Subject: Small placement machine for our rental fleet

Hello,

We rent workshop equipment to electronics start-ups, colleges and repair firms. They build prototypes and short runs, and placing surface-mount parts by hand holds them up. We want a benchtop pick and place machine with four nozzles, loaded by hand. We would take 400 a year. Price matters: it belongs in the middle of the market.

It must stand on a bench area 1,000 mm wide and 800 mm deep, under a shelf 950 mm above the bench, with room to open the cover. Two people carry it, so 70 kg at most. Customers have a 230 V socket, with 180 W for this machine, and no compressed air.

Boards go up to 300 mm wide by 350 mm deep, 1.6 mm thick. Parts run from 0402 chips to 30 mm square packages, up to 4 mm tall and 10 g. Every part is checked by camera before placing. We need 2,000 parts an hour, repeatable within 0.05 mm.

Most parts come on 8 mm tape to EIA-481, on 180 mm reels. There must be places for 40 reels. Each unit ships equipped for three, and customers hire more. Four tubes of SO packages and an occasional JEDEC matrix tray must work too.

Units travel by van and are used by beginners. They will run a nozzle into things, hit the emergency stop and lean on the covers. The stop must still cut motor power if one of its contacts fails. Our own people do repairs with hand tools.

You build small automation equipment, so I assume the usual: your own machining, fabrication and assembly, and outside suppliers for castings, mouldings, extrusions, printed parts, stampings, springs, coatings, circuit boards and motion components.

Regards,
Fleet purchasing

# The design

**What has to move**

The board is 350 mm deep and the bench 800. If the board travels under a fixed beam, it sweeps 700 mm. With about 57 mm of structure at each end that makes 814 mm, and it shakes parts that are held only by paste. So the board stands still and a gantry carries the head in X and Y.

Two thousand parts an hour with four nozzles is 7.2 s a cycle. I assume 600 mm/s and 5 m/s². Eight dips take 2.3 s, two crossings of 300 mm take 1.2 s, and the short moves with four camera looks take 2.6 s. That is 6.1 s. If the head dragged the tapes forward itself, four drags of 0.4 s would bring it to 7.7 s, so each lane gets its own motor.

Forty lanes in one row at the front need about 560 mm of X travel. The shafts would sag nearly twice as much, and reels would stand where the board is loaded. I split the lanes over both sides at 14 mm pitch: 29 left and 19 right, 48 in all. The right side also takes the upward camera and a five-lane vibrating tube feeder. The pick lines are 200 mm either side of the middle.

**A gantry that bridges the reels**

The deck is notched for the banks, so the Y guides cross open space. Profile rails would need a beam under them. Round 16 mm shafts carry themselves between four posts, over a free span of 565 mm. With 35 N on one shaft the sag is FL³/48EI = 0.2 mm. The head hangs on two 12 mm shafts over 502 mm. At 10 N each they sag 0.13 mm; 10 mm shafts would sag 0.26.

I estimate 5.5 kg for gantry and head, so Y needs 5.5 × 5 = 28 N plus friction. A 20-tooth pulley of 3 mm pitch has a radius of 9.55 mm. Half of a 1.2 N m stepper's holding torque gives 0.6/0.00955 = 63 N. X has a 2 kg head and needs 10 N; its 0.65 N m motor gives 34 N. Both motors are closed-loop, because a beginner's collision would otherwise lose position unnoticed. One turn is 60 mm, or 0.009 mm a step at 6,400 steps.

A single Y belt would be cheaper. But the bushes in an end block are centred 37 mm apart and the far side is 540 mm away, so 0.01 mm of play becomes 0.15 mm. I drive both sides, joined by an 8 mm cross shaft. At 20 N on the far belt it twists by 0.026 mm at the belt, and most of that relaxes when the gantry stops.

**Four nozzles and careless hands**

Two nozzles on a rocker could share one lift motor, but a power cut might leave a tip down in the board. Each nozzle has its own rack, pinion and miniature rail instead, with a spring that lifts the slide when power goes. The worst moment is full stroke with the tip pressed home: 3.1 N of spring, less 1.1 N of weight, plus 2.5 N at the tip, is 4.5 N. The motor holds 0.04/0.005 = 8 N, and I count on 5.5 at the slow end of the stroke.

A hollow-shaft motor turns each nozzle directly and carries the vacuum. The holder gives 1.5 mm against its own spring, which absorbs shaft sag, uneven boards and bumps from below. Sideways it doesn't give: stalled, the Y motor pushes with its full holding torque, 126 N, which at a tip 71 mm below the middle of its guide block makes 9 N m. Whether rail and motor shaft survive that has to be worked out, and the drivers' force limited to suit. Raised tips pass 10.5 mm above the board, so a 4 mm part carried over a 4 mm part clears by 2.5 mm. The largest tip has a 4 mm bore: 12.6 mm² at half a bar holds 0.63 N, against 0.1 N for a 10 g part. A diaphragm pump in the base makes the vacuum.

**Tape, film and boards**

A 30-tooth sprocket moves the tape under a spring leaf. The worm gear motor gives 0.06 N m, about 3.1 N at the tape, against some 2 N of film pull and 0.3 N of leaf friction. The film runs to a peeler above the reels, whose sprung nip slips when the film is taut. Reels stand on grooved rollers between two sheet cheeks.

Boards rest on four ledged bars with magnets, placed anywhere on two plates of 430 stainless, which is magnetic. A lower ledge on the same bars brings a tray's parts to the same working height, and two more bars hold the tray's far edge behind a full board.

**Making 400 a year**

The base, gap guards and arches are DC01 steel, laser-cut, folded or rolled, welded and powder-coated. Folding needs relief slots and constant radii, but no tooling. The deck is 15 mm 6061 plate, bought ground and then routed; a casting would need a pattern and machining to become as flat. Posts, end blocks, carriage and head plates are milled 6061, with bearing seats bored in one set-up. Dowels locate the posts and the head plates, so shaft alignment and gear mesh don't depend on a fitter.

There are 36 reel rollers in a machine, 14,400 a year, so they are moulded in acetal. The peeler shells, 1,200 a year plus hired lanes, are moulded in ABS with 0.6° draft. Low-volume round parts are turned. Hood, rear cover and windows are smoked polycarbonate; the two bent ones are dried and formed hot. Acrylic can crack if leaned on hard, and its broken edges cut. Polycarbonate scratches sooner, but each panel unscrews. Motors, bushes, belts, rails, valves, cameras, handles and the computer are bought.

Cables and the vacuum hose pass through two chains of about 38 mm radius, 7.5 times their thickest lead. The stop button's two contacts each hold a relay, and the relays are in series, so either one cuts motor power. The hood switch also has two contacts, one in each relay's circuit, so opening the hood drops both. The drivers lose their supply with it, and the axes have to find home again after each change of board.

Under the hood and the rear cover 160 mm would stay open, and hands could reach moving parts. Two gap guards of folded sheet close it to slits of 3 mm. Boards go in over the front one, with the hood up and the gantry at the back.

Lifting the machine under its base could trap fingers, so four handles are screwed to the deck's front and rear edges. At 63 kg each takes 155 N, 34 mm out from the deck. Its two M5 screws stand 7 mm above its lower edge, so each is pulled with about 0.4 kN.

**Assembly and repair**

Base first, then the deck with posts, rails and upward camera, then handles, board support and reel banks. The head is threaded on the X shafts between the end blocks. The gantry is lowered between the posts, and the Y shafts are pushed through and locked. Belts, chains and hoses follow. Supplies, drivers, computer and pump sit on one pan that closes the floor from below with twelve screws. Arches, gap guards, hood switch and covers come last.

**Against the brief**

- Bench area: met by the machine with its reels, which is 904 mm wide (892 mm over the cheeks) and 760 mm deep over the handles. From the front handles to the mains inlet it is 726 mm, which leaves 74 mm for the plugs behind. Missed while full-length tubes are loaded: a 500 mm tube brings the width to about 1,140 mm. Tubes must be cut to 350 mm, which makes it about 990.
- Shelf: met. The hinge pin is 474 mm up and the hood's far edge swings at 346 mm, so it peaks at 820 mm. It weighs about 1 kg at 0.2 m, or 2 N m, and two hinges hold 2.6.
- Leaning on the covers: not shown. The X chain passes 8 mm under hood, top cover and rear cover, and only 2 mm under the hood's hinge screws. The covers' 4 mm sheets span 470 mm between the ledges. Their bending has to be calculated, and stiffer covers drawn if they touch.
- Mass: about 63 kg estimated with three feeders and no reels, against 70; to be weighed. Hired feeders and loaded reels come on top, and whatever exceeds the limit must come off before carrying.
- Power: 230 V met; 180 W to be tested. The 24 V supply at its full 150 W, with computer and fan, is 167 W out and about 190 W in. Only peaks should reach that, and the controller limits the motors so that the 24 V side stays under 125 W: 142 W out, about 162 W in, or 178 W if the supplies are only 80% efficient. The rate has to be tested under this limit.
- No compressed air: met.
- Board: met. All four nozzles share a field of 414 × 400 mm.
- Parts: weight met. Height met over boards and tape, but a 4 mm part has no clearance over the screw heads of the tube clamp, so tubes must be picked before tall parts. The camera's view of a 30 mm package is to be tested. A 0402 covers the finest bore of 0.4 mm; a 0201, 0.3 mm wide, would leak.
- Reels: met for reels up to 12.5 mm wide, with 48 lanes and three feeders fitted. EIA-481 allows 14.4 mm; such reels need rollers with wider grooves, and the lanes that then remain must be counted. Only the front nozzles reach the two foremost left lanes.
- Tubes: met for narrow SO packages, with five lanes. Missed for wide ones, which don't fit the 8 mm lanes. They need a second tube plate; whether it has room for four has to be worked out.
- Tray: met with a small board, when the tray takes one of the two plates. With a full board it lies across both plates, behind the board, and the two extra hold bars carry its far edge. Its 323 mm fit between the feeders, which stand 342 mm apart. In depth, 350 mm of board, 6 of bar and 136 of tray make 492, and the front and rear nozzles together reach 512. The tray has to be turned round when parts from its rear rows go to the board's front edge.
- Rate: 2,360 an hour by calculation; to be tested.
- Repeatability of 0.05 mm: to be tested. Cross-shaft twist and bush play are the main risks.
- Stop with one failed contact: met.
- Repairs with hand tools: met for most units, which unscrew. Sprockets and peeler gears are bonded to their motors and changed with them. The X motor is bonded into the bearing in its bracket, so the two are changed together. Missed for the Y motor and the Y pulley shafts, which are bonded into flanged bearings in the posts and need heat to free them. This bonding must be left out: the motor, the coupling and the idlers' clips already hold the shafts endways, and the belts pull them to one side of their play of up to 0.04 mm. Wear of the shafts in the bearings has to be tested first.
- Price: not costed; to be done before release.

Some weak spots stay open. Hands can still reach moving parts past the reels and the tubes, and a risk assessment must settle which guards are needed there. Under the windows the sides are open 160 mm high, for 134 mm behind each reel bank and 52 mm ahead of the left one. Sheet guards must close these gaps too. The model has neither these guards nor the second tube plate and the unbonded Y drive asked for above. These three, the wider reel grooves, the assessment, the costing, the calculations and tests still open, and the service stand and van lock described below hold up its release. The lift motors keep only 1 N for friction. At half their holding torque, as assumed for X and Y, they would be 0.5 N short, so their force has to be measured, and softer springs or stronger motors chosen if it falls short. Near the top the return springs pull only 0.4 N more than the slides weigh, so the last of the rise without power is to be tested. The pan drops downwards and the feet are 20 mm high, so the machine must stand on blocks before the pan can come out. Blocks can slip, so the repair shops get a service stand instead, which holds the feet and catches the pan. It is no part of the machine, and still has to be drawn. Nothing locks the gantry for the van, so a lock for gantry and head must be drawn; until then they have to be tied or packed. Changing a Y shaft means taking off the covers, the gap guards and an arch.

design.py (build123d, millimetres) builds the pieces and their assembly, and ends with product, the parts list, where each made piece names the folder of its shop programs. Its other words: bodies: what moves as one, the first standing still; joins: how the copies of a body hold; joints: a tree, each at 0 in the pose drawn; stops: copies that meet at the end of a range; couples: gears, screws, belts and cables; springs: their two ends; cables: drawn only; order: each copy with the way it comes from, and how far; show: about six seconds of the product at work; slings: cloth or cord fast to two bodies; yearly: how many are made in a year; spec: the ratings, loads, sizes and flows of such a product; drives: what moves each axis; tools: tool points with their payload. Part 1 of 5:

FILE: design.py
import math
from collections import defaultdict
from contextlib import contextmanager

from build123d import *


RIGHT, LEFT, BACK, FRONT, UP, DOWN = (1, 0, 0), (-1, 0, 0), (0, 1, 0), (0, -1, 0), (0, 0, 1), (0, 0, -1)
SIDES = (-1, 1)
CUT = Mode.SUBTRACT
FROM_BASE = (Align.CENTER, Align.CENTER, Align.MIN)
CLEAR = {2: 2.4, 3: 3.4, 4: 4.5, 5: 5.5, 6: 6.6}  # clearance holes
CAP_HEAD = {2: 3.8, 3: 5.5, 4: 7, 5: 8.5, 6: 10}
PITCH = {2: 0.4, 2.5: 0.45, 3: 0.5, 4: 0.7, 5: 0.8, 6: 1, 16: 1, 22: 1.5}
CLINCH = {3: (4.2, 6.3, 1.5), 4: (5.4, 7.9, 2), 6: (8.7, 11, 4)}  # shank, body, height
STANDOFF_D, STANDOFF_L = 4.2, 8
LEAD_IN, TIGHT, FREE = 0.4, 0.02, 0.04  # chamfer of seats, interference of pins and bearings, play of shafts
PCB = 1.6

# Body
HALF_W, HALF_D, TOP_Z = 340, 340, 465
FOOT_H, FOOT_X, FOOT_Y = 20, 262, 290
SHEET, FLOOR_T, BEND_R = 1.5, 2, 1.5
FLOOR_Z = FOOT_H + FLOOR_T
DECK_Z, DECK_T, DECK_X = 165, 15, 298
RIM_Z = DECK_Z - DECK_T
HANDLE, HANDLE_GRIP, HANDLE_LEG, HANDLE_SEAT, HANDLE_X = (130, 14, 40), 12, 16, 10, 180  # on the deck's front and rear edges
HANDLE_HOLES = HANDLE[0] - HANDLE_LEG
FRAME_W = 38  # side face of the arches and of the end panels' returns
RETURN_Y = HALF_D - FRAME_W
BANK_X, BANK_REAR, BANK_FRONT = 165, 168, {-1: -250, 1: -170}  # the deck's notches for the feeder banks
WALL_BACK = 3  # the base stands back from the notches
WAIST_X = BANK_X - WALL_BACK
FLANGE_W, FLANGE_HOLE = 18, 11
END_SCREW_X, WAIST_SCREW_Y, WAIST_FLANGE_Y = 78, (-100, 100), 145
STRIP_Z, STRIP_H, STRIP_T = 111, 48, 0.5
STOP_AT, STOP_HOLE = (-270, 110), 22.3
PORT_AT, PORT_HOLE = (291, 104), 16.2
BUTTON_Z, USB_Z, USB_PITCH, USB_SCREWS = 120, 65, 13, 30
RETURN_MID = HALF_D - 20
TAB_SCREW_Y, TAB_SCREW_Z = (312, 329), 158

# Inside the base: the electrics stand on a pan that drops out of the floor
PAN_X, PAN_Y, PAN_LAP, PAN_Z = (140, 226), (-315, 186, 324), 14, FOOT_H  # the floor's T-shaped opening; the pan's top
PAN_UNDER, VENT_AT = PAN_Z - FLOOR_T, (-65, -235)
INLET_AT, INLET_CUT = (-240, 90), (27.5, 47.5)
FAN_AT, FAN_PITCH = (0, 90), 50
EARTH_AT = {"floor": (-280, 312), "pan": (-190, 306), "deck": (-200, 300)}
PC_AT, PC_SIZE, PC_HOLES = (140, 270), (146, 102), (136, 60)
SUPPLIES = {24: ((-141, 238), (159, 97), (117, 77)), 12: ((0, 232), (99, 82), (74, 62))}  # place, case, holes
DRIVER_X, DRIVER_Y, DRIVER_HOLES = 95, 90, 110
MOTION_AT, MOTION_SIZE, MOTION_HOLES = (0, -60), (130, 90), (120, 80)
BOARD_Z = PAN_UNDER + STANDOFF_L
PUMP_AT, PUMP_HOLES, MOUNT_H = (60, -240), 72, 15
BUS_Y, BUS_Z, BUS_SIZE, BUS_HOLES = {-1: (-178, -41, 96), 1: (-95, 85)}, 95, (132, 42), 122
BUS_X = WAIST_X - SHEET + STANDOFF_L
GROMMET_Y, GROMMET_Z, GROMMET_HOLE = -5, 55, 22
MOTION_PLUGS = {"supply": (-44, 36), "drivers": (-24, 36), "y step": (-3, 36), "x step": (17, 36), "pc": (38, 36), "head": (57, 20), "right bus": (57, 0),
                "light": (57, -22), "left bus": (-57, 0), "hood": (-57, -22), "stop": (-42, -37), "conveyor": (-20, -37), "pump": (0, -37), "shaker": (15, -37), "home": (36, -37)}
BUS_PLUGS = {"in": (-48, -15), "out": (48, -15), **{k: (-54 + 12 * k, 16) for k in range(10)}}

# Arches and hood
ARCH_W, ARCH_R, OPENING_R, BACKING_T, BACKING_LAP = 90, 65, 22, 3, 16
ARCH_X = HALF_W - ARCH_W / 2
ARCH_H = TOP_Z - DECK_Z
HOOD_Z, HOOD_T, HOOD_W, HOOD_OPEN = 325, 4, 496, 135
LEDGE_X, LEDGE_W, LEDGE_T, COVER_SCREW_X = 248, 26, 3, 241
WINDOW_T, WINDOW_R, COVER_HOLE = 3, 12, 4  # wide holes let the polycarbonate move
WINDOW_SCREWS = [(s * 294, z) for s in SIDES for z in (335, 395)] + [(y, 419) for y in (-260, 0, 260)]
LEG_SCREWS = [(s * 12.5, z) for s in SIDES for z in (25, 83)] + [(0, 7)]  # on the post, above the deck
COVER_Z = TOP_Z - SHEET + HOOD_T
HINGE_X, HINGE_Y, HINGE_SIZE, HINGE_HOLES, HINGE_KNUCKLE, HINGE_LEAF = 152, -30, 50, 30, 13, 6
HINGE_PLATE_T = 3
HINGE_Z = COVER_Z + HINGE_KNUCKLE / 2
TOP_COVER_END, TOP_SCREW_Y = 255, (-10, 110, 235)
REAR_SCREW_Y, REAR_SCREW_Z = 265, (340, 385)
GUARD_Z, GUARD_X, GUARD_LIP = (DECK_Z + 3, HOOD_Z - 3), (248, 263.5), 8  # the lips lie between the posts, and the ends on the arches
HOOD_SWITCH, HOOD_SWITCH_HOLES, HOOD_SWITCH_Y, HOOD_MAGNET_X = (16, 36, 12), 22, -240, -222  # ahead of the X chain's reach

# Belts: HTD 3M, 9 wide, on pulleys of 20 teeth
BELT_PITCH, BELT_W, BELT_BACK, BELT_LAND, BELT_TOOTH, PULLEY_TEETH = 3, 9, 0.88, 0.38, 1.14, 20
PULLEY_R = PULLEY_TEETH * BELT_PITCH / (2 * math.pi)
PULLEY_HALF, PULLEY_HUB, PULLEY_SCREW = 6.35, 7, 10
CLAMP_T, CLAMP_HOLES, CLAMP_GAP, CLAMP_L, CLAMP_SLIDE = 5, 28, 1.1, 5 * BELT_PITCH + 1, 5
DRAW_SCREWS, DRAW_DEPTH = 19, 2  # a pair draws the two ends of a Y belt together

# Y axis
POST_X, POST_W, POST_D, POST_H = 270, 40, 56, 159
POST_Y = HALF_D - SHEET - POST_D / 2
POST_FACE = POST_Y - POST_D / 2
POST_BOLTS, POST_SET_SCREWS, POST_SIDE_HOLE = (-4, 18), (-14, 14), (20, 316)
POST_DOWELS, POST_DOWEL_D, POST_DOWEL_L = [(13, -18), (-13, 18)], 5, 16  # they put the shafts' bores in line and parallel
Y_SHAFT_D, Y_SHAFT_Z, Y_SHAFT_L, SHAFT_LEAD = 16, 310, 676, 0.8
Y_PULLEY_Z, POST_WINDOW = 280, 28
BEARING_D, BEARING_W, BEARING_FLANGE, DRIVE_D = 16, 5, 1.1, 8  # F688
Y_MOTOR, Y_MOTOR_HOLES, Y_MOTOR_L, Y_SPACER_T = 56, 47.14, 76, 8  # NEMA 23
Y_MOTOR_X = -POST_X + POST_W / 2 + Y_SPACER_T
CLIP_Z = DECK_Z + 27  # the motor's cable crosses the post's face, and rises into its socket
COUPLING_X, COUPLING_L = Y_MOTOR_X + Y_MOTOR_L + 15, 25
CROSS_SHAFT_L = 445
Y_BUSH_D, Y_BUSH_L, CIRCLIP_GROOVE = 28, 37, (29.4, 1.3)  # LM16UU, DIN 472
BLOCK_W, BLOCK_L, BLOCK_TOP = 38, 84, 345
BLOCK_BOTTOM = Y_PULLEY_Z + PULLEY_R + BELT_BACK
BLOCK_FACE = POST_X - BLOCK_W / 2
Y_CLAMP_Y, BRACKET_HOLES, BRACKET_Y, TRAY_HOLE, X_SENSOR_Z = 15, 26, 18, (12, 30), 333
Y_TRAVEL, GANTRY_Y = {-1: 233, 1: 223}, 150

# X axis
X_SHAFT_D, X_SHAFT_Y, X_SHAFT_Z, X_SHAFT_SEAT = 12, 30, 335, 22
X_BUSH_D, X_BUSH_L, X_BUSH_SPAN = 21, 57, 43.4  # LM12LUU
X_PULLEY_Z, X_MOTOR, X_MOTOR_HOLES, X_MOTOR_L, X_MOTOR_Y = 372, 42, 31, 76, -21  # NEMA 17
BRACKET_T, IDLER_HALF, IDLER_WALL = 6, 7.5, 10
PEDESTAL_Y, X_BEARING_D, X_BEARING_W = (7.5, 11.5), 13, 4  # an F695 carries the end of the X motor's shaft
JACK_X, JACK_Z = (-28, -22), -4.5  # lug of the screw that tensions the X belt
X_TRAVEL, HEAD_X = 218, 211.5
X_BUFFER_L = BLOCK_FACE - X_BUSH_L / 2 - X_TRAVEL
X_CLAMP_X = 12

# Cable chains
CHAIN_H, CHAIN_W, CHAIN_WALL, CHAIN_LINK, CHAIN_HOLES = 15, 26, 1.5, 20, 12
Y_TRAY_Z, X_TRAY_Z, TRAY_SPACER = 324, 365.5, 19
Y_CHAIN_X, Y_CHAIN_FIXED, Y_CHAIN_MOVING, Y_CHAIN_LOOP = 311, 273, 18, -47
Y_CHAIN_RISER = 35  # both loops are 7.5 times as wide in radius as their thickest lead
Y_CHAIN_R = (X_TRAY_Z + Y_CHAIN_RISER - Y_TRAY_Z) / 2
X_CHAIN_Y, X_CHAIN_FIXED, X_CHAIN_MOVING, X_CHAIN_LOOP, X_CHAIN_R = 37, 230, -1.5, -30, 37.5
CHAIN_LEADS = {"hose": (-9, 4), "head": (-4, 5), "camera": (1, 4), "x home": (4.5, 2), "x motor": (8.5, 5)}  # place across the chain, diameter
ARM_Z, ARM_WEB_Y, ARM_T, ARM_HOLE = X_TRAY_Z + 2 * X_CHAIN_R, -20, 2, (14, -32)

# Head: heights are over the X shafts, depths from the middle between them
HEAD_W = X_BUSH_SPAN
CARRIAGE_Y, CARRIAGE_LOW = (-50, 44), -14
CARRIAGE_TOP = X_PULLEY_Z - PULLEY_R - BELT_BACK - X_SHAFT_Z
SPINE_Y, SPINE_T, SPINE_LOW, HANG_X, SIDE_SCREW_Z = -15, 8, -103, 5.5, (-95, -35)
HANG_DOWEL_X, HANG_DOWEL_D, HANG_DOWEL_L, HANG_DOWEL_OUT, SHOULDER_H = 11.5, 3, 8, 3, 1  # dowels and shoulders set the racks' mesh
NOZZLE_X, NOZZLE_Y, Z_STROKE = 11, 28, 12
RAIL_LOW, RAIL_L, RAIL_PITCH, GUIDE_RAIL_W, GUIDE_W, GUIDE_H, GUIDE_L, GUIDE_HOLES = -85, 40, 15, 7, 17, 8, 22.5, (12, 8)  # MGN7C
GUIDE_Z = RAIL_LOW + GUIDE_L / 2 + Z_STROKE
SLIDE_W, SLIDE_T, SHELF_Z, LIP_ROOM = 20, 3, -98, 0.2
SLIDE_BACK = NOZZLE_Y - SPINE_T / 2 - GUIDE_H
MODULE, PINION_TEETH, PINION_Z, PINION_Y, PINION_FACE, PINION_L, PINION_SCREW, BACKLASH = 0.5, 20, -30, 15.5, 4.5, 11, 7.5, 0.06
PINION_R = MODULE * PINION_TEETH / 2
RACK_Z, RACK_L, RACK_T, RACK_GAPS, RACK_HOLE_X, RACK_DOWELS, RACK_DOWEL_D = -25, 20, 5, 13, 7.8, 12, 2.5
SPRING_X, SPRING_Y, SPRING_Z, SPRING_D, SPRING_WIRE, SPRING_PIN = 18, 7, (-48, -17), 4, 0.4, 2.5
SPRING_NECK = 1.7  # the pins' grooves, in which the hooks lie
SMALL_MOTOR, SMALL_HOLES, SMALL_PILOT, Z_MOTOR_L, C_MOTOR_L = 20, 16, 15, 38, 30  # NEMA 8
Z_PLATE_Y, Z_PLATE_T, Z_PLATE_LOW = 29, 6, -42
HOLDER_D, HOLDER_L, HOLDER_Z, HOLDER_SCREW, C_SHAFT_D, C_SHAFT_L, C_FLAT = 10, 22.5, -124, 17.5, 4.97, 14, 1.85
C_GROOVE, C_GROOVE_ANGLE = 0.45, 120  # depth and angle of the vee along the shaft
PLUNGER_L, PLUNGER_BALL, PLUNGER_NOSE = 7, 1.5, 2.45  # M3 ball plunger; its nose's distance from the axis
CUSHION, CUSHION_L, CUSHION_D, CUSHION_WIRE = 1.5, 4.7, 4.6, 0.35  # the holder's give; fitted length, diameter and wire of its spring
NOZZLE_L, NOZZLE_SHANK, NOZZLE_TIP, NOZZLE_BORE = 9, 6, 3, 1.5
NOZZLE_SIZES = {"Medium nozzle": (2.2, 1.4), "Large nozzle": (5, 4), "Fine nozzle": (0.8, 0.4), "Small nozzle": (1.4, 0.7)}
SWIVEL_D, SWIVEL_L, SWIVEL_PORT, SWIVEL_HOLES, BARB_THREAD = 16, 16, 11.5, 12, 6
CAMERA_Y, CAMERA_Z, CAMERA_BLOCK_H, CAMERA_SIZE, CAMERA_H, CAMERA_HOLE, LENS_HOLE = -75, -77, 26, 32, 22, 12.5, 15
LIGHT_SIZE, LIGHT_PLUG, CAMERA_SIDE_HOLE = 34, (11, -13.5), 6
SIDE_T = 2
STACK, STACK_X, STACK_Z = (8, 14, 17), 17, (-8, 21)  # standoffs between carriage, two boards and cover
HEAD_BOARD_SIZE, HEAD_BOARD_Z = (44, 76), 22
HEAD_PLUGS = {"in": (-11, 33), "out": (11, 33), "valves": (-17.5, 22), "aux": (17.5, 22), "z left": (-17.5, 9), "z right": (17.5, 9), "c left": (-17.5, -20), "c right": (17.5, -20), "sensor": (0, -34)}
COVER_Y = CARRIAGE_Y[0] - sum(STACK) - 2 * PCB
COVER_W, COVER_LOW, COVER_HIGH = 46, -75, 63
VALVE_Z, VALVE_HOLES = 46, 22
ELBOW_X, ELBOW_PITCH, ELBOW_L = 26, 10, 7  # the valves' outlets look forward, so that the hoses clear the X motor

# Board support
BAR_Y, BAR_L, BAR_W, BAR_H, BAR_BOLT = (-288, 170), 314, 20, 12, 148
PLATE_W, PLATE_T, PLATE_Y, PLATE_X, PLATE_HOLES = 138, 2, (-302, 258), 69.5, 116
PLATE_Z = DECK_Z + BAR_H + PLATE_T
REST_L, REST_BOLT, REST_Y = 260, 120, sum(BAR_Y) / 2
WORK_Z = 191.5  # top of the board and of the parts in tape, tube and tray: the nozzles pass 10.5 over it and reach 1.5 under it
HOLD_L, HOLD_W, HOLD_H, HOLD_SCREWS, MAGNET_PITCH, MAGNET_SEAT = 80, 12, 12, 70, 56, 6.1
HOLD_LEDGE, HOLD_STEP, TRAY_LEDGE = WORK_Z - PLATE_Z - PCB, 3, 6  # a JEDEC tray's parts lie 6.35 over its underside
LEAF_T, LEAF_R = 0.4, 2  # spring strip of the hold bars and the tube clamp
HOLD_LIP_L = 20  # the strip between the lip and the screws is the spring
HOLD_PLACES = [(36, -84, -66), (113, -80, 83), (34, 178, -122), (116, 122, 77), (70, -160, 0), (70, -240, 0)]  # x, y, angle

# Feeder banks
LANE, FIRST_LANES = 14, {-1: [(-237, 29)], 1: [(-157, 7), (0, 12)]}  # first lane and count of each row
RAIL_X, RAIL_W, RAIL_T, RAIL_Z, GROOVE_X, GROOVE_W, LANE_SCREW_X = 221, 38, 15, 137, 211, 6, 230
HANGER_W, HANGER_T, HANGER_HOLES, HANGER_FOOT = 30, 6, 17, 6
EDGE_Z = DECK_Z - DECK_T / 2
CHEEK_T, REEL_AT, REEL_SLOT_R = 2, (352, 101), (29, 55)
CHEEK_BLOCK_X, CHEEK_BLOCK, CHEEK_HOLES, CHEEK_HOLE_Z, CHEEK_EDGE_X = 264, (32, 20, 25), 18, 13, 288
RODS, ROD_D, ROLLER_D = [(402, 19), (322, 19), (266, 90)], 8, 16  # a reel stands on the first two, and the third keeps it off the feeder
BANK_L = {s: BANK_REAR - BANK_FRONT[s] for s in SIDES}
ROLLER_LANES, ROLLER_FLANGE, ROLLER_PLAY, SPACER_D = 4, 1.2, 0.1, 12
ROLLER_L = ROLLER_LANES * LANE - ROLLER_PLAY
ROD_ROWS = {-1: (17, *[ROLLER_L] * 7, 4), 1: (3, *[ROLLER_L] * 2, 45, *[ROLLER_L] * 3, 5)}  # spacers and rollers along a rod, so that each groove lies in a lane
PEEL_BAR_AT, PEEL_SLOPE, PEEL_BAR, PEEL_BAR_HOLES = (382, 227), 50, (36, 10), 22  # a reel goes in through 185 between the outer roller and the bar or a peeler
UP_CAMERA_Y, UP_SIZE, UP_Z, UP_WEB, UP_HOLES = -35, (46, 43), (138, 184), (161, 178), 50
UP_EARS = (10, 57)
UP_CAMERA_X = BANK_X + UP_SIZE[0] / 2
TUBE_AT, TUBE_PLATE, TUBE_MOUNTS, TUBE_LANES, SHAKER_HOLES = (201, -217), (52, 78, 12), (34, 62), (8, 8, 8, 8, 8), 38
TUBE_PITCH, TUBE_END, TUBE_MOUTH, TUBE_POCKET, TUBE_SEAT = 10, -20, -9, 2.5, 3.2  # the tube's wall lies in the deeper seat
TUBE_CLAMP_X, TUBE_CLAMP_RISE, TUBE_CLAMP_SCREWS = (4, 14), 4, [(8, -31), (8, 31)]
TUBE_REST_AT, TUBE_REST_L = (350, 201.4), 75  # it slopes the tubes 6 degrees toward the pick point
REJECT_AT, REJECT_SIZE = (186, 186), (40, 24)

# Feeder for 8 mm paper or embossed tape: a starter set of three lanes
FITTED_LANES = [28, 42, 56]
PICK_X, FEEDER_T, FEEDER_COVER_T, TAPE_BED, TAPE_EDGE = 200, 11.5, 0.8, 54, 3.1
FEEDER_TAIL, BED_RAMP = 76, (60, 47)  # the tail stands 96 from the axis of a seated reel; start and foot of the ramp
FEEDER_OUTLINE = [(-16, 0), (64, 0), (FEEDER_TAIL, 12), (FEEDER_TAIL, 61.5), (-18, 57.5), (-29, 46), (-29, 24)]
POCKET_GROOVE, POCKET_DEPTH = (3.8, 8.5), 3  # for the pockets of EIA-481 embossed tape
BED_END, BED_END_R, CHUTE_AT, CHUTE_R, CHUTE_LIP, CHUTE_TURN = -1, 8, (-6, 35), 21, -10, 115  # the nose turns the spent tape down, and it drops out between rail and wall
SPROCKET_X, SPROCKET_TEETH, SPROCKET_R, SPROCKET_T = 8, 30, 18.6, 0.8  # 4 mm pitch of EIA-481 tape
SPROCKET_Z = TAPE_BED - SPROCKET_R
FEEDER_SCREWS = [(2, 8), (67, 14), (67, 38)]
TAPE_LEAF_T, TAPE_LEAF_PATH, TAPE_LEAF_SPAN = 0.3, [(2.8, TAPE_BED), (16, TAPE_BED), (38, 56.3), (52, 56.3)], (3.3, 11.3)
COVER_FLANGE_X, COVER_TOP = (40, 54), 55.5
FILM_PIN_AT, FILM_PIN_D = (68, 57.7), 3  # the peeled film runs back under it, 7 below the nozzles, and only then rises to the peeler
GEARMOTOR_FACE, GEARMOTOR_T, GEARMOTOR_EAR, GEARMOTOR_SEAT = 9, 7.8, (25, 8.5), 5

# Peeler: a sprung roller pinches the film to a driven tyre, which overruns and slips at about 2 N
PEELER_OUTLINE, PEELER_R = [(-42, 5), (25, 5), (44, 25), (44, 45), (-42, 45)], 4
PEELER_T, PEELER_WALL, PEELER_LID_T, PEELER_LEAD, DRAFT = 11.2, 1.5, 0.8, 20, 0.6
SHUT_OFF = 4  # lean of the openings' sides, along which the mould's halves shut on each other
PEEL_TEETH, PEEL_GEAR_TEETH, PEEL_ROLLER_AT, PEEL_MESH = 24, 32, (-37, 40), -45
PEEL_MOTOR_AT = tuple(c + MODULE * (PEEL_TEETH + PEEL_GEAR_TEETH) / 2 * f(math.radians(PEEL_MESH)) for c, f in zip(PEEL_ROLLER_AT, (math.cos, math.sin)))
TYRE_D, TYRE_BORE, TYRE_W, TYRE_Z, DRUM_D, PINCH_D, PINCH_SLEEVE = 11, 9, 6, 3.1, 9.3, 10, (3, 6.5)
PINCH_AT = (PEEL_ROLLER_AT[0] - (TYRE_D + PINCH_D) / 2 + 0.1, PEEL_ROLLER_AT[1])
LEVER_PIVOT, LEVER_PIN, LEVER_T, LEVER_Z, LEVER_OPEN = (-35.5, 11.5), (-37, 21), 1.5, 9.55, 9.5
PEEL_POST_AT, PEEL_POST_D, PEEL_SPRING_D, PEEL_SPRING_WIRE, PEEL_SPRING_Z = (-8, 16), 3.6, 5, 0.6, 6
PEELER_SCREWS = [LEVER_PIVOT, (37, 38)]


# Features that many pieces share

def pose(point, way=UP, x_way=None):
    """A place whose z points along way."""
    return Plane(point, x_dir=x_way or (BACK if abs(way[0]) > 0.9 else RIGHT if not way[0] else BACK), z_dir=way).location


def corners(size, centre=(0, 0)):
    return [(centre[0] + a * size[0] / 2, centre[1] + b * size[1] / 2) for a in SIDES for b in SIDES]


def level(points, z):
    return [(x, y, z) for x, y in points]


def block(x, y, z, mode=Mode.ADD):
    """A box between two x, two y and two z."""
    with Locations((sum(x) / 2, sum(y) / 2, sum(z) / 2)):
        Box(abs(x[1] - x[0]), abs(y[1] - y[0]), abs(z[1] - z[0]), mode=mode)


def span(size, centre=0):
    return centre - size / 2, centre + size / 2


def rod(d, low, high, mode=Mode.ADD):
    """A cylinder on the z axis."""
    with Locations((0, 0, low)):
        Cylinder(d / 2, high - low, align=FROM_BASE, mode=mode)


def holes(face, points, d, depth, sink=0):
    """Holes into the face that looks along face; sink is the diameter of a 90 degree countersink or lead-in."""
    with Locations(*[pose(p, face) for p in points]):
        rod(d, -depth, 0, CUT)
        if sink:
            Cone(d / 2, sink / 2, (sink - d) / 2, align=(Align.CENTER, Align.CENTER, Align.MAX), mode=CUT)


def seat(face, points, d, depth):
    """A fitted bore with its lead-in."""
    holes(face, points, d, depth, d + 2 * LEAD_IN)


def strip(points, t, r):
    """Section of a sheet that is bent at each point; the metal lies left of the way, r is the inside radius."""
    path = [Vector(p) for p in points]
    ways = [(b - a).normalized() for a, b in zip(path, path[1:])]
    lefts = [Vector(-w.Y, w.X) * t for w in ways]
    other = [path[0] + lefts[0], *(p + (a + b) / (1 + a.dot(b) / t ** 2) for p, a, b in zip(path[1:], lefts, lefts[1:])), path[-1] + lefts[-1]]
    with BuildSketch() as section:
        Polygon(*[(p.X, p.Y) for p in path + other[::-1]], align=None)
        for k, (a, b) in enumerate(zip(ways, ways[1:]), 1):
            outside, inside = (path[k], other[k]) if a.cross(b).Z > 0 else (other[k], path[k])
            fillet(section.vertices().sort_by_distance(outside)[0], r + t)
            fillet(section.vertices().sort_by_distance(inside)[0], r)
    return section.sketch


def arch_outline(inset, radius, low):
    """The side view of the body, inset from its outside, down to the height low; the origin is on the deck."""
    with BuildSketch() as outline:
        with Locations((0, low - DECK_Z)):
            Rectangle(2 * (HALF_D - inset), TOP_Z - inset - low, align=(Align.CENTER, Align.MIN))
        fillet(outline.vertices().group_by(Axis.Y)[-1], radius)
    return outline.sketch


def gear_outline(teeth):
    """Involute teeth of 20 degrees, one of them on the x axis."""
    pitch = MODULE * teeth / 2
    base, root, tip = pitch * math.cos(math.radians(20)), pitch - 1.2 * MODULE, pitch + MODULE
    start = max(base, root)
    involute = lambda r: math.tan(math.acos(base / r)) - math.acos(base / r)
    half = lambda r: (math.pi * MODULE - BACKLASH) / (4 * pitch) + involute(pitch) - involute(max(r, base))
    point = lambda r, k, side: (r * math.cos(2 * math.pi * k / teeth + side * half(r)), r * math.sin(2 * math.pi * k / teeth + side * half(r)))
    with BuildSketch() as outline:
        with BuildLine():
            for k in range(teeth):
                for side in SIDES:
                    ThreePointArc(point(start, k, side), point(pitch, k, side), point(tip, k, side))
                    if start > root:
                        Line(point(root, k, side), point(start, k, side))
                Line(point(tip, k, -1), point(tip, k, 1))
                Line(point(root, k, 1), point(root, k + 1, -1))
        make_face()
    return outline.sketch


def turned(*profile):
    """A solid of revolution about z through (diameter, z) points."""
    with BuildPart() as part:
        with BuildSketch(Plane.XZ):
            Polygon(*[(d / 2, z) for d, z in profile], align=None)
        revolve(axis=Axis.Z)
    return part.part


def lanes(side):
    return [first + k * LANE for first, count in FIRST_LANES[side] for k in range(count)]


def bank_middle(side):
    return (BANK_REAR + BANK_FRONT[side]) / 2


def bank_ends(side):
    """Each end of a bank, and the way that its face looks."""
    return (BANK_FRONT[side], BACK), (BANK_REAR, FRONT)


# Base

def wall_path(side):
    front, rear = BANK_FRONT[side] - WALL_BACK, BANK_REAR + WALL_BACK
    return [(HALF_W - SHEET, -RETURN_Y), (DECK_X, -RETURN_Y), (DECK_X, front), (WAIST_X, front), (WAIST_X, rear), (DECK_X, rear), (DECK_X, RETURN_Y), (HALF_W - SHEET, RETURN_Y)]


FOOT_HOLES = corners((2 * FOOT_X, 2 * FOOT_Y))
DRIVER_SCREWS = corners((2 * DRIVER_X, DRIVER_HOLES), (0, DRIVER_Y))
PUMP_MOUNTS = [(PUMP_AT[0] + s * PUMP_HOLES / 2, PUMP_AT[1]) for s in SIDES]
PAN_NUTS = DRIVER_SCREWS + PUMP_MOUNTS + [EARTH_AT["pan"]]
PAN_STANDOFFS = corners(MOTION_HOLES, MOTION_AT) + corners(PC_HOLES, PC_AT)
PAN_SCREWS = ([(s * (x + PAN_LAP / 2), y) for s in SIDES for x, row in zip(PAN_X, ((-280, -90, 100), (215,))) for y in row]
              + [(0, PAN_Y[0] - PAN_LAP / 2)] + [(x, PAN_Y[2] + PAN_LAP / 2) for x in (-200, 0, 200)])
SUPPLY_SCREWS = [p for at, _, pitch in SUPPLIES.values() for p in corners(pitch, at)]


def pan_outline(lap):
    (narrow, wide), (front, step_y, rear) = PAN_X, PAN_Y
    half = [(narrow + lap, front - lap), (narrow + lap, step_y - lap), (wide + lap, step_y - lap), (wide + lap, rear + lap)]
    with BuildSketch() as outline:
        Polygon(*half, *[(-x, y) for x, y in half[::-1]], align=None)
        fillet(outline.vertices(), 6)
    return outline.sketch


def make_base_floor():
    inner = HALF_D - SHEET
    half = {s: [(HALF_W - SHEET, -inner)] + [(x - SHEET * (x < HALF_W - SHEET), y + math.copysign(SHEET, y)) for x, y in wall_path(s)] + [(HALF_W - SHEET, inner)] for s in SIDES}
    with BuildPart() as floor:
        with BuildSketch(Plane.XY.offset(FOOT_H)) as outline:
            Polygon(*half[1], *[(-x, y) for x, y in half[-1][::-1]], align=None)
            fillet(outline.vertices(), BEND_R + SHEET)
            add(pan_outline(0), mode=CUT)
            for points, d in ((FOOT_HOLES, CLINCH[6][0]), (PAN_SCREWS + [EARTH_AT["floor"]], CLINCH[4][0])):
                with Locations(*points):
                    Circle(d / 2, mode=CUT)
        extrude(amount=FLOOR_T)
    return floor.part


def base_wall(side):
    knee = RIM_Z - BEND_R - 2 * SHEET
    with BuildPart() as wall:
        with BuildSketch(Plane.XY.offset(FOOT_H)):
            add(strip(wall_path(side), SHEET, BEND_R))
        extrude(amount=RIM_Z - FOOT_H)
        block(span(10, WAIST_X), span(2 * WAIST_FLANGE_Y + 4), (knee, RIM_Z), CUT)  # bend reliefs
        with BuildSketch(Plane.XZ):
            add(strip([(WAIST_X, knee), (WAIST_X, RIM_Z), (WAIST_X - FLANGE_W, RIM_Z)], SHEET, BEND_R))
        extrude(amount=WAIST_FLANGE_Y, both=True)
        holes(UP, [(WAIST_X - FLANGE_HOLE, y, RIM_Z) for y in WAIST_SCREW_Y], CLINCH[4][0], SHEET)
        holes(RIGHT, [(WAIST_X, y + s * BUS_HOLES / 2, BUS_Z) for y in BUS_Y[side] for s in SIDES], STANDOFF_D, SHEET)
        holes(RIGHT, [(WAIST_X, GROMMET_Y, GROMMET_Z)], GROMMET_HOLE, SHEET)
    return wall.part


def make_right_wall():
    return base_wall(1)


def make_left_wall():
    return mirror(base_wall(-1), Plane.YZ)


def end_panel():
    """An end of the base, facing -y, with its two returns and the flange under the deck."""
    knee = RIM_Z - BEND_R - 2 * SHEET
    with BuildPart() as panel:
        with BuildSketch(Plane.XY.offset(FOOT_H)):
            add(strip([(-HALF_W, -RETURN_Y), (-HALF_W, -HALF_D), (HALF_W, -HALF_D), (HALF_W, -RETURN_Y)], SHEET, BEND_R))
        extrude(amount=DECK_Z - FOOT_H)
        block(span(2 * DECK_X + 0.4), span(10, -HALF_D), (knee, DECK_Z), CUT)
        with BuildSketch(Plane.YZ):
            add(strip([(FLANGE_W - HALF_D, RIM_Z), (-HALF_D, RIM_Z), (-HALF_D, knee)], SHEET, BEND_R))
        extrude(amount=DECK_X - 2, both=True)
        holes(UP, [(s * END_SCREW_X, FLANGE_HOLE - HALF_D, RIM_Z) for s in SIDES], CLINCH[4][0], SHEET)
        for s in SIDES:
            holes((s, 0, 0), [(s * HALF_W, -y, TAB_SCREW_Z) for y in TAB_SCREW_Y], CLEAR[3], SHEET)
    return panel.part


def make_front_panel():
    with BuildPart() as panel:
        add(end_panel())
        for (x, z), d in ((STOP_AT, STOP_HOLE), (PORT_AT, PORT_HOLE)):
            holes(FRONT, [(x, -HALF_D, z)], d, SHEET)
        holes(RIGHT, [(HALF_W, -RETURN_MID, BUTTON_Z)], PORT_HOLE, SHEET)
        holes(RIGHT, [(HALF_W, y, z) for y, z in corners((USB_PITCH, USB_SCREWS), (-RETURN_MID, USB_Z))], CLEAR[3], SHEET)
        for s in SIDES:
            block(span(10, HALF_W), span(7, s * USB_PITCH / 2 - RETURN_MID), span(15, USB_Z), CUT)  # USB type A
    return panel.part


def make_rear_panel():  # it stands turned half round, so its x runs against the machine's
    with BuildPart() as panel:
        add(end_panel())
        with BuildSketch(Plane.XZ.offset(HALF_D)):
            with Locations((-INLET_AT[0], INLET_AT[1])):
                RectangleRounded(*INLET_CUT, 1)  # IEC C14 module
            with Locations((-PC_AT[0], BOARD_Z + 13)):
                RectangleRounded(100, 24, 2)  # for the plugs of monitor, keyboard and network
            with Locations((-FAN_AT[0], FAN_AT[1])):
                with GridLocations(FAN_PITCH, FAN_PITCH, 2, 2):
                    Circle(CLEAR[4] / 2)
                for k in range(-3, 4):
                    with Locations((0, 7 * k)):
                        SlotOverall(2 * round(math.sqrt(28 ** 2 - (7 * k) ** 2)), 4)
        extrude(amount=-SHEET, mode=CUT)
    return panel.part


def make_electrics_pan():
    with BuildPart() as pan:
        with BuildSketch(Plane.XY.offset(PAN_UNDER)):
            add(pan_outline(PAN_LAP))
            for points, d in ((PAN_SCREWS, CLEAR[4]), (PAN_NUTS, CLINCH[4][0]), (PAN_STANDOFFS, STANDOFF_D), (SUPPLY_SCREWS, CLEAR[3])):
                with Locations(*points):
                    Circle(d / 2, mode=CUT)
            with Locations(VENT_AT), GridLocations(66, 12, 2, 8):
                SlotOverall(56, 4, mode=CUT)
        extrude(amount=FLOOR_T)
    return pan.part


def make_front_strip():
    with BuildPart() as film:
        with BuildSketch():
            Rectangle(2 * (HALF_W - BEND_R - SHEET), STRIP_H)
            for (x, z), d in ((STOP_AT, STOP_HOLE), (PORT_AT, PORT_HOLE)):
                with Locations((x, z - STRIP_Z)):
                    Circle(d / 2, mode=CUT)
        extrude(amount=STRIP_T)
    return film.part


DECK_SCREWS = corners((2 * END_SCREW_X, 2 * (HALF_D - FLANGE_HOLE))) + [(s * (WAIST_X - FLANGE_HOLE), y) for s in SIDES for y in WAIST_SCREW_Y]
POST_SCREWS = [(s * POST_X, e * (POST_Y - y)) for s in SIDES for e in SIDES for y in POST_BOLTS]
DECK_DOWELS = [(s * POST_X + x, e * POST_Y + y) for s in SIDES for e in SIDES for x, y in POST_DOWELS]
BAR_SCREWS = [(s * BAR_BOLT, y) for s in SIDES for y in BAR_Y] + [(s * REST_BOLT, REST_Y) for s in SIDES]
CHEEK_BLOCKS = [(s * CHEEK_BLOCK_X, y - way[1] * CHEEK_BLOCK[1] / 2, way) for s in SIDES for y, way in bank_ends(s)]


def make_deck():
    with BuildPart() as deck:
        with BuildSketch() as outline:
            Rectangle(2 * DECK_X, 2 * HALF_D)
            for s in SIDES:
                with Locations((s * DECK_X, bank_middle(s))):
                    RectangleRounded(2 * (DECK_X - BANK_X), BANK_L[s], 8.5, mode=CUT)
        extrude(amount=-DECK_T)
        with BuildSketch():
            with Locations(REJECT_AT):
                RectangleRounded(*REJECT_SIZE, 8.5)  # well for rejected parts
        extrude(amount=-10, mode=CUT)
        for points, d in ((DECK_SCREWS, CLEAR[4]), (POST_SCREWS, CLEAR[6]), (BAR_SCREWS + [p[:2] for p in CHEEK_BLOCKS], 5), (corners(TUBE_MOUNTS, TUBE_AT), 4)):
            holes(UP, points, d, DECK_T)
        holes(UP, DECK_DOWELS, POST_DOWEL_D - TIGHT, POST_DOWEL_L / 2)
        for s in SIDES:
            for y, way in bank_ends(s):
                holes(way, [(s * x, y, -DECK_T / 2) for x in (*span(HANGER_HOLES, RAIL_X), CHEEK_EDGE_X)], 4, 12)
        holes(RIGHT, [(BANK_X, y, -DECK_T / 2) for y in span(UP_HOLES, UP_CAMERA_Y)], 3, 11)
        holes(DOWN, [(*EARTH_AT["deck"], -DECK_T)], 4, 7)
        for e in SIDES:
            holes((0, e, 0), [(x, e * HALF_D, -DECK_T / 2) for s in SIDES for x in span(HANDLE_HOLES, s * HANDLE_X)], 5, 17)
    return deck.part


# Y axis

def make_post():
    """+y looks toward the middle of the machine."""
    half_w, half_d = POST_W / 2, POST_D / 2
    with BuildPart() as post:
        Box(POST_W, POST_D, POST_H, align=FROM_BASE)
        with BuildSketch(Plane.XZ):
            with Locations((0, Y_PULLEY_Z - DECK_Z)):
                RectangleRounded(POST_WINDOW, POST_WINDOW, 5.5)
        extrude(amount=half_d, both=True, mode=CUT)
        seat(FRONT, [(0, -half_d, Y_SHAFT_Z - DECK_Z)], Y_SHAFT_D + TIGHT, POST_D)  # the ground bar slides through both posts, and only then is locked
        seat(RIGHT, [(half_w, 0, Y_PULLEY_Z - DECK_Z)], BEARING_D - TIGHT / 2, POST_W)
        holes(UP, [(0, y, POST_H) for y in POST_SET_SCREWS], 5, POST_H + DECK_Z - Y_SHAFT_Z)
        holes(DOWN, [(0, y, 0) for y in POST_BOLTS], 6, 17)
        seat(DOWN, level(POST_DOWELS, 0), POST_DOWEL_D + TIGHT, POST_DOWEL_L / 2 + 1)
        holes(FRONT, [(x, -half_d, z) for x, z in LEG_SCREWS], 4, 9)
        for s in SIDES:
            holes((s, 0, 0), [(s * half_w, POST_SIDE_HOLE[0], POST_SIDE_HOLE[1] - DECK_Z)], 3, 8)
    return post.part


def make_motor_post():
    with BuildPart() as post:
        add(make_post())
        holes(LEFT, [(-POST_W / 2, y, z) for y, z in corners((Y_MOTOR_HOLES, Y_MOTOR_HOLES), (0, Y_PULLEY_Z - DECK_Z))], 4, 8.5)
    return post.part


def make_motor_spacer():
    with BuildPart() as spacer:
        with BuildSketch():
            RectangleRounded(Y_MOTOR, Y_MOTOR, 4)
        extrude(amount=Y_SPACER_T)
        seat(UP, [(0, 0, Y_SPACER_T)], 38.1, Y_SPACER_T)  # NEMA 23 pilot
        holes(UP, [(*p, Y_SPACER_T) for p in corners((Y_MOTOR_HOLES, Y_MOTOR_HOLES))], CLEAR[4], Y_SPACER_T)
    return spacer.part


def shaft(d, length):
    with BuildPart() as bar:
        Cylinder(d / 2, length)
        chamfer(bar.edges().filter_by(GeomType.CIRCLE), SHAFT_LEAD)
    return bar.part


def make_y_shaft():
    return shaft(Y_SHAFT_D, Y_SHAFT_L)


X_SHAFT_L = 2 * (BLOCK_FACE + X_SHAFT_SEAT) - 3


def make_x_shaft():
    return shaft(X_SHAFT_D, X_SHAFT_L)


def make_cross_shaft():
    return shaft(DRIVE_D - FREE, CROSS_SHAFT_L)


IDLER_GRIP = POST_W + 2 * BEARING_FLANGE


def make_idler_shaft():
    """A headed pin with the groove of a DIN 6799 clip."""
    with BuildPart() as pin:
        rod(10, -2.5, 0)
        rod(DRIVE_D - FREE, 0, IDLER_GRIP + 3.5)
        chamfer(pin.edges().group_by(Axis.Z)[-1], 0.5)
        rod(10, IDLER_GRIP + 0.05, IDLER_GRIP + 0.85, CUT)
        rod(6, IDLER_GRIP, IDLER_GRIP + 1)
    return pin.part


def make_end_block():
    """The origin is on the Y shaft; -x looks toward the head."""
    low, top, rise = BLOCK_BOTTOM - Y_SHAFT_Z, BLOCK_TOP - Y_SHAFT_Z, X_SHAFT_Z - Y_SHAFT_Z
    with BuildPart() as end:
        block(span(BLOCK_W), span(BLOCK_L), (low, top))
        seat(BACK, [(0, BLOCK_L / 2, 0)], Y_BUSH_D, BLOCK_L)
        for s in SIDES:
            holes((0, s, 0), [(0, s * (Y_BUSH_L + CIRCLIP_GROOVE[1]), 0)], *CIRCLIP_GROOVE)
            holes((0, s, 0), [(-9, s * BLOCK_L / 2, rise)], 4, BLOCK_L / 2 - X_SHAFT_Y)
        seat(LEFT, [(-BLOCK_W / 2, s * X_SHAFT_Y, rise) for s in SIDES], X_SHAFT_D, X_SHAFT_SEAT)
        holes(LEFT, [(-BLOCK_W / 2, 10, X_SENSOR_Z - Y_SHAFT_Z)], 3, 8)
        holes(UP, [(x, BRACKET_Y, top) for x in span(BRACKET_HOLES)] + [(TRAY_HOLE[0], s * TRAY_HOLE[1], top) for s in SIDES], 4, 11)
        holes(DOWN, [(*p, low) for p in corners((CLAMP_HOLES, 2 * Y_CLAMP_Y))], 3, 7)
    return end.part


def make_belt_clamp():
    """It grips five teeth of one end of a belt, and the draw screws slide it in its slots. Its feet seat on metal when the belt is squeezed 13%."""
    feet = BELT_BACK + BELT_LAND
    with BuildPart() as clamp:
        with BuildSketch(Plane.XY.offset(feet)):
            RectangleRounded(CLAMP_L, CLAMP_HOLES + 8, 2)
            with GridLocations(1, CLAMP_HOLES, 1, 2):
                SlotOverall(CLEAR[3] + CLAMP_SLIDE, CLEAR[3], mode=CUT)
        extrude(amount=-feet - CLAMP_T)
        block(span(6 * BELT_PITCH), span(BELT_W + 5), (feet - CLAMP_GAP, feet), CUT)
        with BuildSketch(Plane.XY.offset(-1.3)):
            with GridLocations(BELT_PITCH, 1, 5, 1):
                SlotOverall(BELT_W + 4, 2.1, rotation=90)
        extrude(amount=CLAMP_T, mode=CUT)
        for y, d in zip(span(DRAW_SCREWS), (3, CLEAR[3])):
            holes(RIGHT, [(CLAMP_L / 2, y, -DRAW_DEPTH)], d, CLAMP_L)
    return clamp.part


# X axis

def make_x_motor_bracket():
    """The pulley runs between the motor's wall and the pedestal of the outer bearing."""
    rise, face, back = X_PULLEY_Z - BLOCK_TOP, X_MOTOR_Y + BRACKET_T, PEDESTAL_Y[1]
    bolts = corners((X_MOTOR_HOLES, X_MOTOR_HOLES), (0, rise))
    with BuildPart() as bracket:
        block(span(X_MOTOR), (X_MOTOR_Y, BRACKET_Y + 6), (0, BRACKET_T))
        block(span(X_MOTOR), (X_MOTOR_Y, face), (0, rise + X_MOTOR / 2))
        block(span(X_MOTOR), PEDESTAL_Y, (0, rise + 10))
        seat(FRONT, [(0, X_MOTOR_Y, rise)], 22, BRACKET_T)  # NEMA 17 pilot
        seat(BACK, [(0, back, rise)], X_BEARING_D - TIGHT / 2, back - PEDESTAL_Y[0])
        holes(BACK, [(x, face, z) for x, z in bolts], CLEAR[3], BRACKET_T)
        holes(BACK, [(x, back, z) for x, z in bolts if z < rise], 6, back - PEDESTAL_Y[0])  # for the lower screws and their key
        holes(UP, [(x, BRACKET_Y, BRACKET_T) for x in span(BRACKET_HOLES)], CLEAR[4], BRACKET_T)
    return bracket.part


def make_idler_bracket():
    """A screw in its lug pushes on the end block and tensions the belt; the two screws that lock it stand in front of the belt."""
    rise, length, depth = X_PULLEY_Z - BLOCK_TOP, (JACK_X[0], BLOCK_W / 2 + 2), (-BRACKET_Y - 6, IDLER_HALF + IDLER_WALL)
    with BuildPart() as bracket:
        block(length, depth, (0, BRACKET_T))
        block(length, (IDLER_HALF, depth[1]), (0, rise + 9))
        block(JACK_X, depth, (2 * JACK_Z, 0))
        holes(FRONT, [(0, IDLER_HALF, rise)], 5, IDLER_WALL)
        holes(LEFT, [(JACK_X[0], 0, JACK_Z)], 4, JACK_X[1] - JACK_X[0])
        with BuildSketch():
            with Locations((0, -BRACKET_Y)), GridLocations(BRACKET_HOLES, 1, 2, 1):
                SlotOverall(9, CLEAR[4])
        extrude(amount=BRACKET_T, mode=CUT)
    return bracket.part


TRAY_SCREW_X = POST_X + TRAY_HOLE[0]


def make_x_tray():
    """It carries the X chain, and on its right tab the moving end of the Y chain."""
    front, back, tab = X_CHAIN_Y - CHAIN_W / 2 - 2, X_CHAIN_Y + CHAIN_W / 2 + 4, Y_CHAIN_X + CHAIN_W / 2 + 2
    with BuildPart() as tray:
        with BuildSketch(Plane.YZ):
            add(strip([(front, -SHEET), (back, -SHEET), (back, 18)], SHEET, BEND_R))
        extrude(amount=TRAY_SCREW_X + 7, both=True)
        block((TRAY_SCREW_X, tab), (front, back - 8), (-SHEET, 0))
        block((tab - CHAIN_W - 4, tab), (Y_CHAIN_MOVING - CHAIN_LINK - 2, front), (-SHEET, 0))
        holes(UP, [(s * TRAY_SCREW_X, TRAY_HOLE[1], 0) for s in SIDES], CLEAR[4], SHEET)
        holes(UP, [(X_CHAIN_FIXED - CHAIN_LINK / 2, y, 0) for y in span(CHAIN_HOLES, X_CHAIN_Y)] + [(x, Y_CHAIN_MOVING - CHAIN_LINK / 2, 0) for x in span(CHAIN_HOLES, Y_CHAIN_X)], CLINCH[3][0], SHEET)
    return tray.part


TRAY_SCREW_Y = POST_Y - POST_SIDE_HOLE[0]


def make_y_tray():
    """The origin is on its top, over the posts' outer faces."""
    reach = Y_CHAIN_X - POST_X - POST_W / 2
    with BuildPart() as tray:
        with BuildSketch(Plane.XZ):
            add(strip([(reach + CHAIN_W / 2 + 2, 0), (0, 0), (0, -14)], SHEET, BEND_R))
        extrude(amount=TRAY_SCREW_Y + 8, both=True)
        holes(LEFT, [(0, s * TRAY_SCREW_Y, POST_SIDE_HOLE[1] - Y_TRAY_Z) for s in SIDES], CLEAR[3], SHEET)
        holes(UP, [(x, Y_CHAIN_FIXED - CHAIN_LINK / 2, 0) for x in span(CHAIN_HOLES, reach)], CLINCH[3][0], SHEET)
    return tray.part

# Head

HANG_SCREWS = [(s * HANG_X, SPINE_Y + y) for s in SIDES for y in (-Z_PLATE_Y, 0, Z_PLATE_Y)]
HANG_DOWELS = [(s * HANG_DOWEL_X, SPINE_Y + y) for s in SIDES for y in (-Z_PLATE_Y, 0, Z_PLATE_Y)]
HANG_SEAT = CARRIAGE_LOW + 30
STACK_HOLES = [(s * STACK_X, z) for s in SIDES for z in STACK_Z]


def make_carriage():
    with BuildPart() as carriage:
        block(span(HEAD_W), CARRIAGE_Y, (CARRIAGE_LOW, CARRIAGE_TOP))
        seat(RIGHT, [(HEAD_W / 2, s * X_SHAFT_Y, 0) for s in SIDES], X_BUSH_D, HEAD_W)
        holes(UP, [(*p, CARRIAGE_TOP) for p in HANG_SCREWS], CLEAR[3], CARRIAGE_TOP - CARRIAGE_LOW)
        holes(UP, [(*p, CARRIAGE_TOP) for p in HANG_SCREWS], 6, CARRIAGE_TOP - HANG_SEAT)
        holes(UP, [(*p, CARRIAGE_TOP) for p in corners((2 * X_CLAMP_X, CLAMP_HOLES)) + [(s * ARM_HOLE[0], ARM_HOLE[1]) for s in SIDES]], 3, 8)
        holes(FRONT, [(x, CARRIAGE_Y[0], z) for x, z in STACK_HOLES], 3, 7)
        holes(DOWN, level(HANG_DOWELS, CARRIAGE_LOW), HANG_DOWEL_D - TIGHT, HANG_DOWEL_L - HANG_DOWEL_OUT)
    return carriage.part


RAIL_SCREW_Z = [RAIL_LOW + RAIL_L / 2 + k * RAIL_PITCH for k in (-1, 0, 1)]
STOP_PIN_Z = RAIL_LOW - 1.5


def make_spine():  # two rails lie on each face, against the rib between them
    with BuildPart() as spine:
        block(span(HEAD_W), span(SPINE_T), (SPINE_LOW, CARRIAGE_LOW))
        block(span(2 * NOZZLE_X - GUIDE_RAIL_W), span(SPINE_T + 2 * SHOULDER_H), (SPINE_LOW, CARRIAGE_LOW))
        holes(UP, [(s * HANG_X, 0, CARRIAGE_LOW) for s in SIDES], 3, 7)
        seat(UP, [(s * HANG_DOWEL_X, 0, CARRIAGE_LOW) for s in SIDES], HANG_DOWEL_D + TIGHT, HANG_DOWEL_OUT + 1)
        for s in SIDES:
            holes(FRONT, [(s * NOZZLE_X, -SPINE_T / 2, z) for z in RAIL_SCREW_Z], 2, SPINE_T)
            holes(FRONT, [(s * SPRING_X, -SPINE_T / 2, SPRING_Z[1])], SPRING_PIN - TIGHT, SPINE_T)
            holes(FRONT, [(s * NOZZLE_X, -SPINE_T / 2, STOP_PIN_Z)], 3 - TIGHT, SPINE_T)
            holes((s, 0, 0), [(s * HEAD_W / 2, 0, z) for z in SIDE_SCREW_Z], 3, 7)
    return spine.part


def make_z_motor_plate():  # +y looks toward the spine
    with BuildPart() as plate:
        block(span(HEAD_W), span(Z_PLATE_T), (Z_PLATE_LOW, CARRIAGE_LOW))
        for s in SIDES:
            seat(FRONT, [(s * NOZZLE_X, -Z_PLATE_T / 2, PINION_Z)], SMALL_PILOT, Z_PLATE_T)
            holes(FRONT, [(x, -Z_PLATE_T / 2, z) for x, z in corners((SMALL_HOLES, SMALL_HOLES), (s * NOZZLE_X, PINION_Z))], CLEAR[2], Z_PLATE_T)
        holes(UP, [(s * HANG_X, 0, CARRIAGE_LOW) for s in SIDES], 3, 6)
        holes(DOWN, [(0, 0, Z_PLATE_LOW)], 2, 5)
        with BuildSketch(Plane.XZ.offset(HANG_DOWEL_D / 2 + 0.5)):  # it slides onto two dowels as the pinions go into mesh
            with Locations(*[(s * HANG_DOWEL_X, CARRIAGE_LOW) for s in SIDES]):
                SlotCenterToCenter(2 * HANG_DOWEL_OUT, HANG_DOWEL_D + TIGHT, rotation=90)
        extrude(amount=-Z_PLATE_T, mode=CUT)
    return plate.part


def make_z_slide():  # the origin is on the nozzle's axis, +y looks toward the spine
    face = SLIDE_BACK - SLIDE_T
    with BuildPart() as slide:
        block(span(SLIDE_W), (face, SLIDE_BACK), (SHELF_Z - SLIDE_T, CARRIAGE_LOW))
        block(span(SLIDE_W), (-SMALL_MOTOR / 2, SLIDE_BACK), (SHELF_Z - SLIDE_T, SHELF_Z))
        for s, room in ((1, 0), (-1, LIP_ROOM)):  # the guide block is screwed on with its datum side against the first lip; the second stands clear
            block((s * (GUIDE_W / 2 + room), s * SLIDE_W / 2), (SLIDE_BACK, SLIDE_BACK + SHOULDER_H), (SHELF_Z - SLIDE_T, GUIDE_Z + GUIDE_L / 2))
        holes(DOWN, [(0, 0, SHELF_Z - SLIDE_T)], SMALL_PILOT, SLIDE_T)
        holes(DOWN, [(*p, SHELF_Z - SLIDE_T) for p in corners((SMALL_HOLES, SMALL_HOLES))], 2.2, SLIDE_T)
        holes(FRONT, [(x, face, z) for x, z in corners(GUIDE_HOLES, (0, GUIDE_Z)) + [(s * RACK_HOLE_X, RACK_Z) for s in SIDES]], CLEAR[2], SLIDE_T)
        holes(FRONT, [(x, face, z) for x, z in corners((2 * RACK_HOLE_X, RACK_DOWELS), (0, RACK_Z))], RACK_DOWEL_D + TIGHT, SLIDE_T)
        holes(FRONT, [(s * (SPRING_X - NOZZLE_X), face, SPRING_Z[0]) for s in SIDES], SPRING_PIN - TIGHT, SLIDE_T)
    return slide.part


def make_rack():  # the pitch line is the z axis and the teeth look to -x
    slope, half_gap = math.tan(math.radians(20)), (math.pi * MODULE + BACKLASH) / 4
    gap = [(-MODULE, half_gap + MODULE * slope), (1.25 * MODULE, half_gap - 1.25 * MODULE * slope)]
    with BuildPart() as rack:
        block((-MODULE, SLIDE_W / 2 - PINION_R), span(RACK_T), span(RACK_L))
        with BuildSketch(Plane.XZ):
            with GridLocations(1, math.pi * MODULE, 1, RACK_GAPS):
                Polygon(*[(x, -z) for x, z in gap], *gap[::-1], align=None)
        extrude(amount=RACK_T, both=True, mode=CUT)
        holes(BACK, [(RACK_HOLE_X - PINION_R, RACK_T / 2, 0)], 2, RACK_T)
        holes(BACK, [(RACK_HOLE_X - PINION_R, RACK_T / 2, z) for z in span(RACK_DOWELS)], RACK_DOWEL_D - TIGHT, RACK_T)
    return rack.part


PINION_HUB = 8.5


def make_pinion():
    with BuildPart() as pinion:
        extrude(gear_outline(PINION_TEETH), PINION_FACE)
        rod(PINION_HUB, PINION_FACE, PINION_L)
        seat(UP, [(0, 0, PINION_L)], 4, PINION_L)
        holes(RIGHT, [(PINION_HUB / 2, 0, PINION_SCREW)], 2.5, PINION_HUB / 2)
    return pinion.part


HOLDER_SOCKET, HOLDER_BORE = NOZZLE_SHANK + 0.3, HOLDER_Z + HOLDER_L - SHELF_Z + C_SHAFT_L + CUSHION_L


def make_nozzle_holder():
    """It slides on the motor's greased shaft against the cushion spring. A ball plunger in the shaft's vee turns it and takes up all play; a screw over the flat ends its travel."""
    with BuildPart() as holder:
        rod(HOLDER_D, 0, HOLDER_L)
        chamfer(holder.edges().filter_by(GeomType.CIRCLE), LEAD_IN)
        seat(UP, [(0, 0, HOLDER_L)], 5, HOLDER_BORE)
        seat(DOWN, [(0, 0, 0)], 4, HOLDER_SOCKET)
        rod(2.5, 0, HOLDER_L, CUT)
        for s, d in zip(SIDES, (3, 2)):
            holes((s, 0, 0), [(s * HOLDER_D / 2, 0, HOLDER_SCREW)], d, HOLDER_D / 2)
    return holder.part


def make_cushion_spring():  # 2 N as fitted and 2.5 N at the end of its travel, against the 1.6 N with which the vacuum draws the holder up
    with BuildPart() as spring:
        rod(CUSHION_D, 0, CUSHION_L)
        rod(CUSHION_D - 2 * CUSHION_WIRE, 0, CUSHION_L, CUT)
    return spring.part


NOZZLE_GROOVE, NOZZLE_FIT = (2.8, 4.2, 2.4), 3.97  # from, to and root of the O-ring's groove


def nozzle(tip, bore):
    """The origin is on the flange's seat; the O-ring seals and grips in the holder."""
    waist = max(tip, 4)
    with BuildPart() as part:
        add(turned((0, -NOZZLE_L), (tip, -NOZZLE_L), (tip, 2 - NOZZLE_L), (waist, 4 - NOZZLE_L), (waist, -1.2), (HOLDER_D, -1.2), (HOLDER_D, 0), (NOZZLE_FIT, 0),
                   (NOZZLE_FIT, NOZZLE_SHANK - LEAD_IN), (NOZZLE_FIT - 2 * LEAD_IN, NOZZLE_SHANK), (0, NOZZLE_SHANK)))
        rod(5, *NOZZLE_GROOVE[:2], CUT)
        rod(NOZZLE_GROOVE[2], *NOZZLE_GROOVE[:2])
        rod(bore, -NOZZLE_L, NOZZLE_TIP - NOZZLE_L, CUT)
        rod(NOZZLE_BORE, NOZZLE_TIP - NOZZLE_L, NOZZLE_SHANK, CUT)
    return part.part


def make_fine_nozzle():
    return nozzle(*NOZZLE_SIZES["Fine nozzle"])


def make_small_nozzle():
    return nozzle(*NOZZLE_SIZES["Small nozzle"])


def make_medium_nozzle():
    return nozzle(*NOZZLE_SIZES["Medium nozzle"])


def make_large_nozzle():
    return nozzle(*NOZZLE_SIZES["Large nozzle"])


SWIVEL_STEPS = [(8, 2), (7.85, 3.8), (5.2, 8), (4, 14)]  # seat on the motor's boss, gland, shaft, passage; the greased O-ring is squeezed 4%, as a rotary seal is


def make_swivel_cap():
    with BuildPart() as cap:
        rod(SWIVEL_D, 0, SWIVEL_L)
        for d, depth in SWIVEL_STEPS:
            rod(d, 0, depth, CUT)
        holes(RIGHT, [(SWIVEL_D / 2, 0, SWIVEL_PORT)], 3, SWIVEL_D / 2)
        holes(UP, [(0, y, SWIVEL_L) for y in span(SWIVEL_HOLES)], 2.2, SWIVEL_L)
    return cap.part


SPRING_L = SPRING_Z[1] - SPRING_Z[0] - SPRING_PIN


def make_return_spring():  # hooked on two pins, it holds the 1.1 N slide up with 1.5 N when the power is off, and pulls 3.1 N at full stroke
    with BuildPart() as spring:
        rod(SPRING_D, 0, SPRING_L)
        rod(SPRING_D - 2 * SPRING_WIRE, 0, SPRING_L, CUT)
    return spring.part
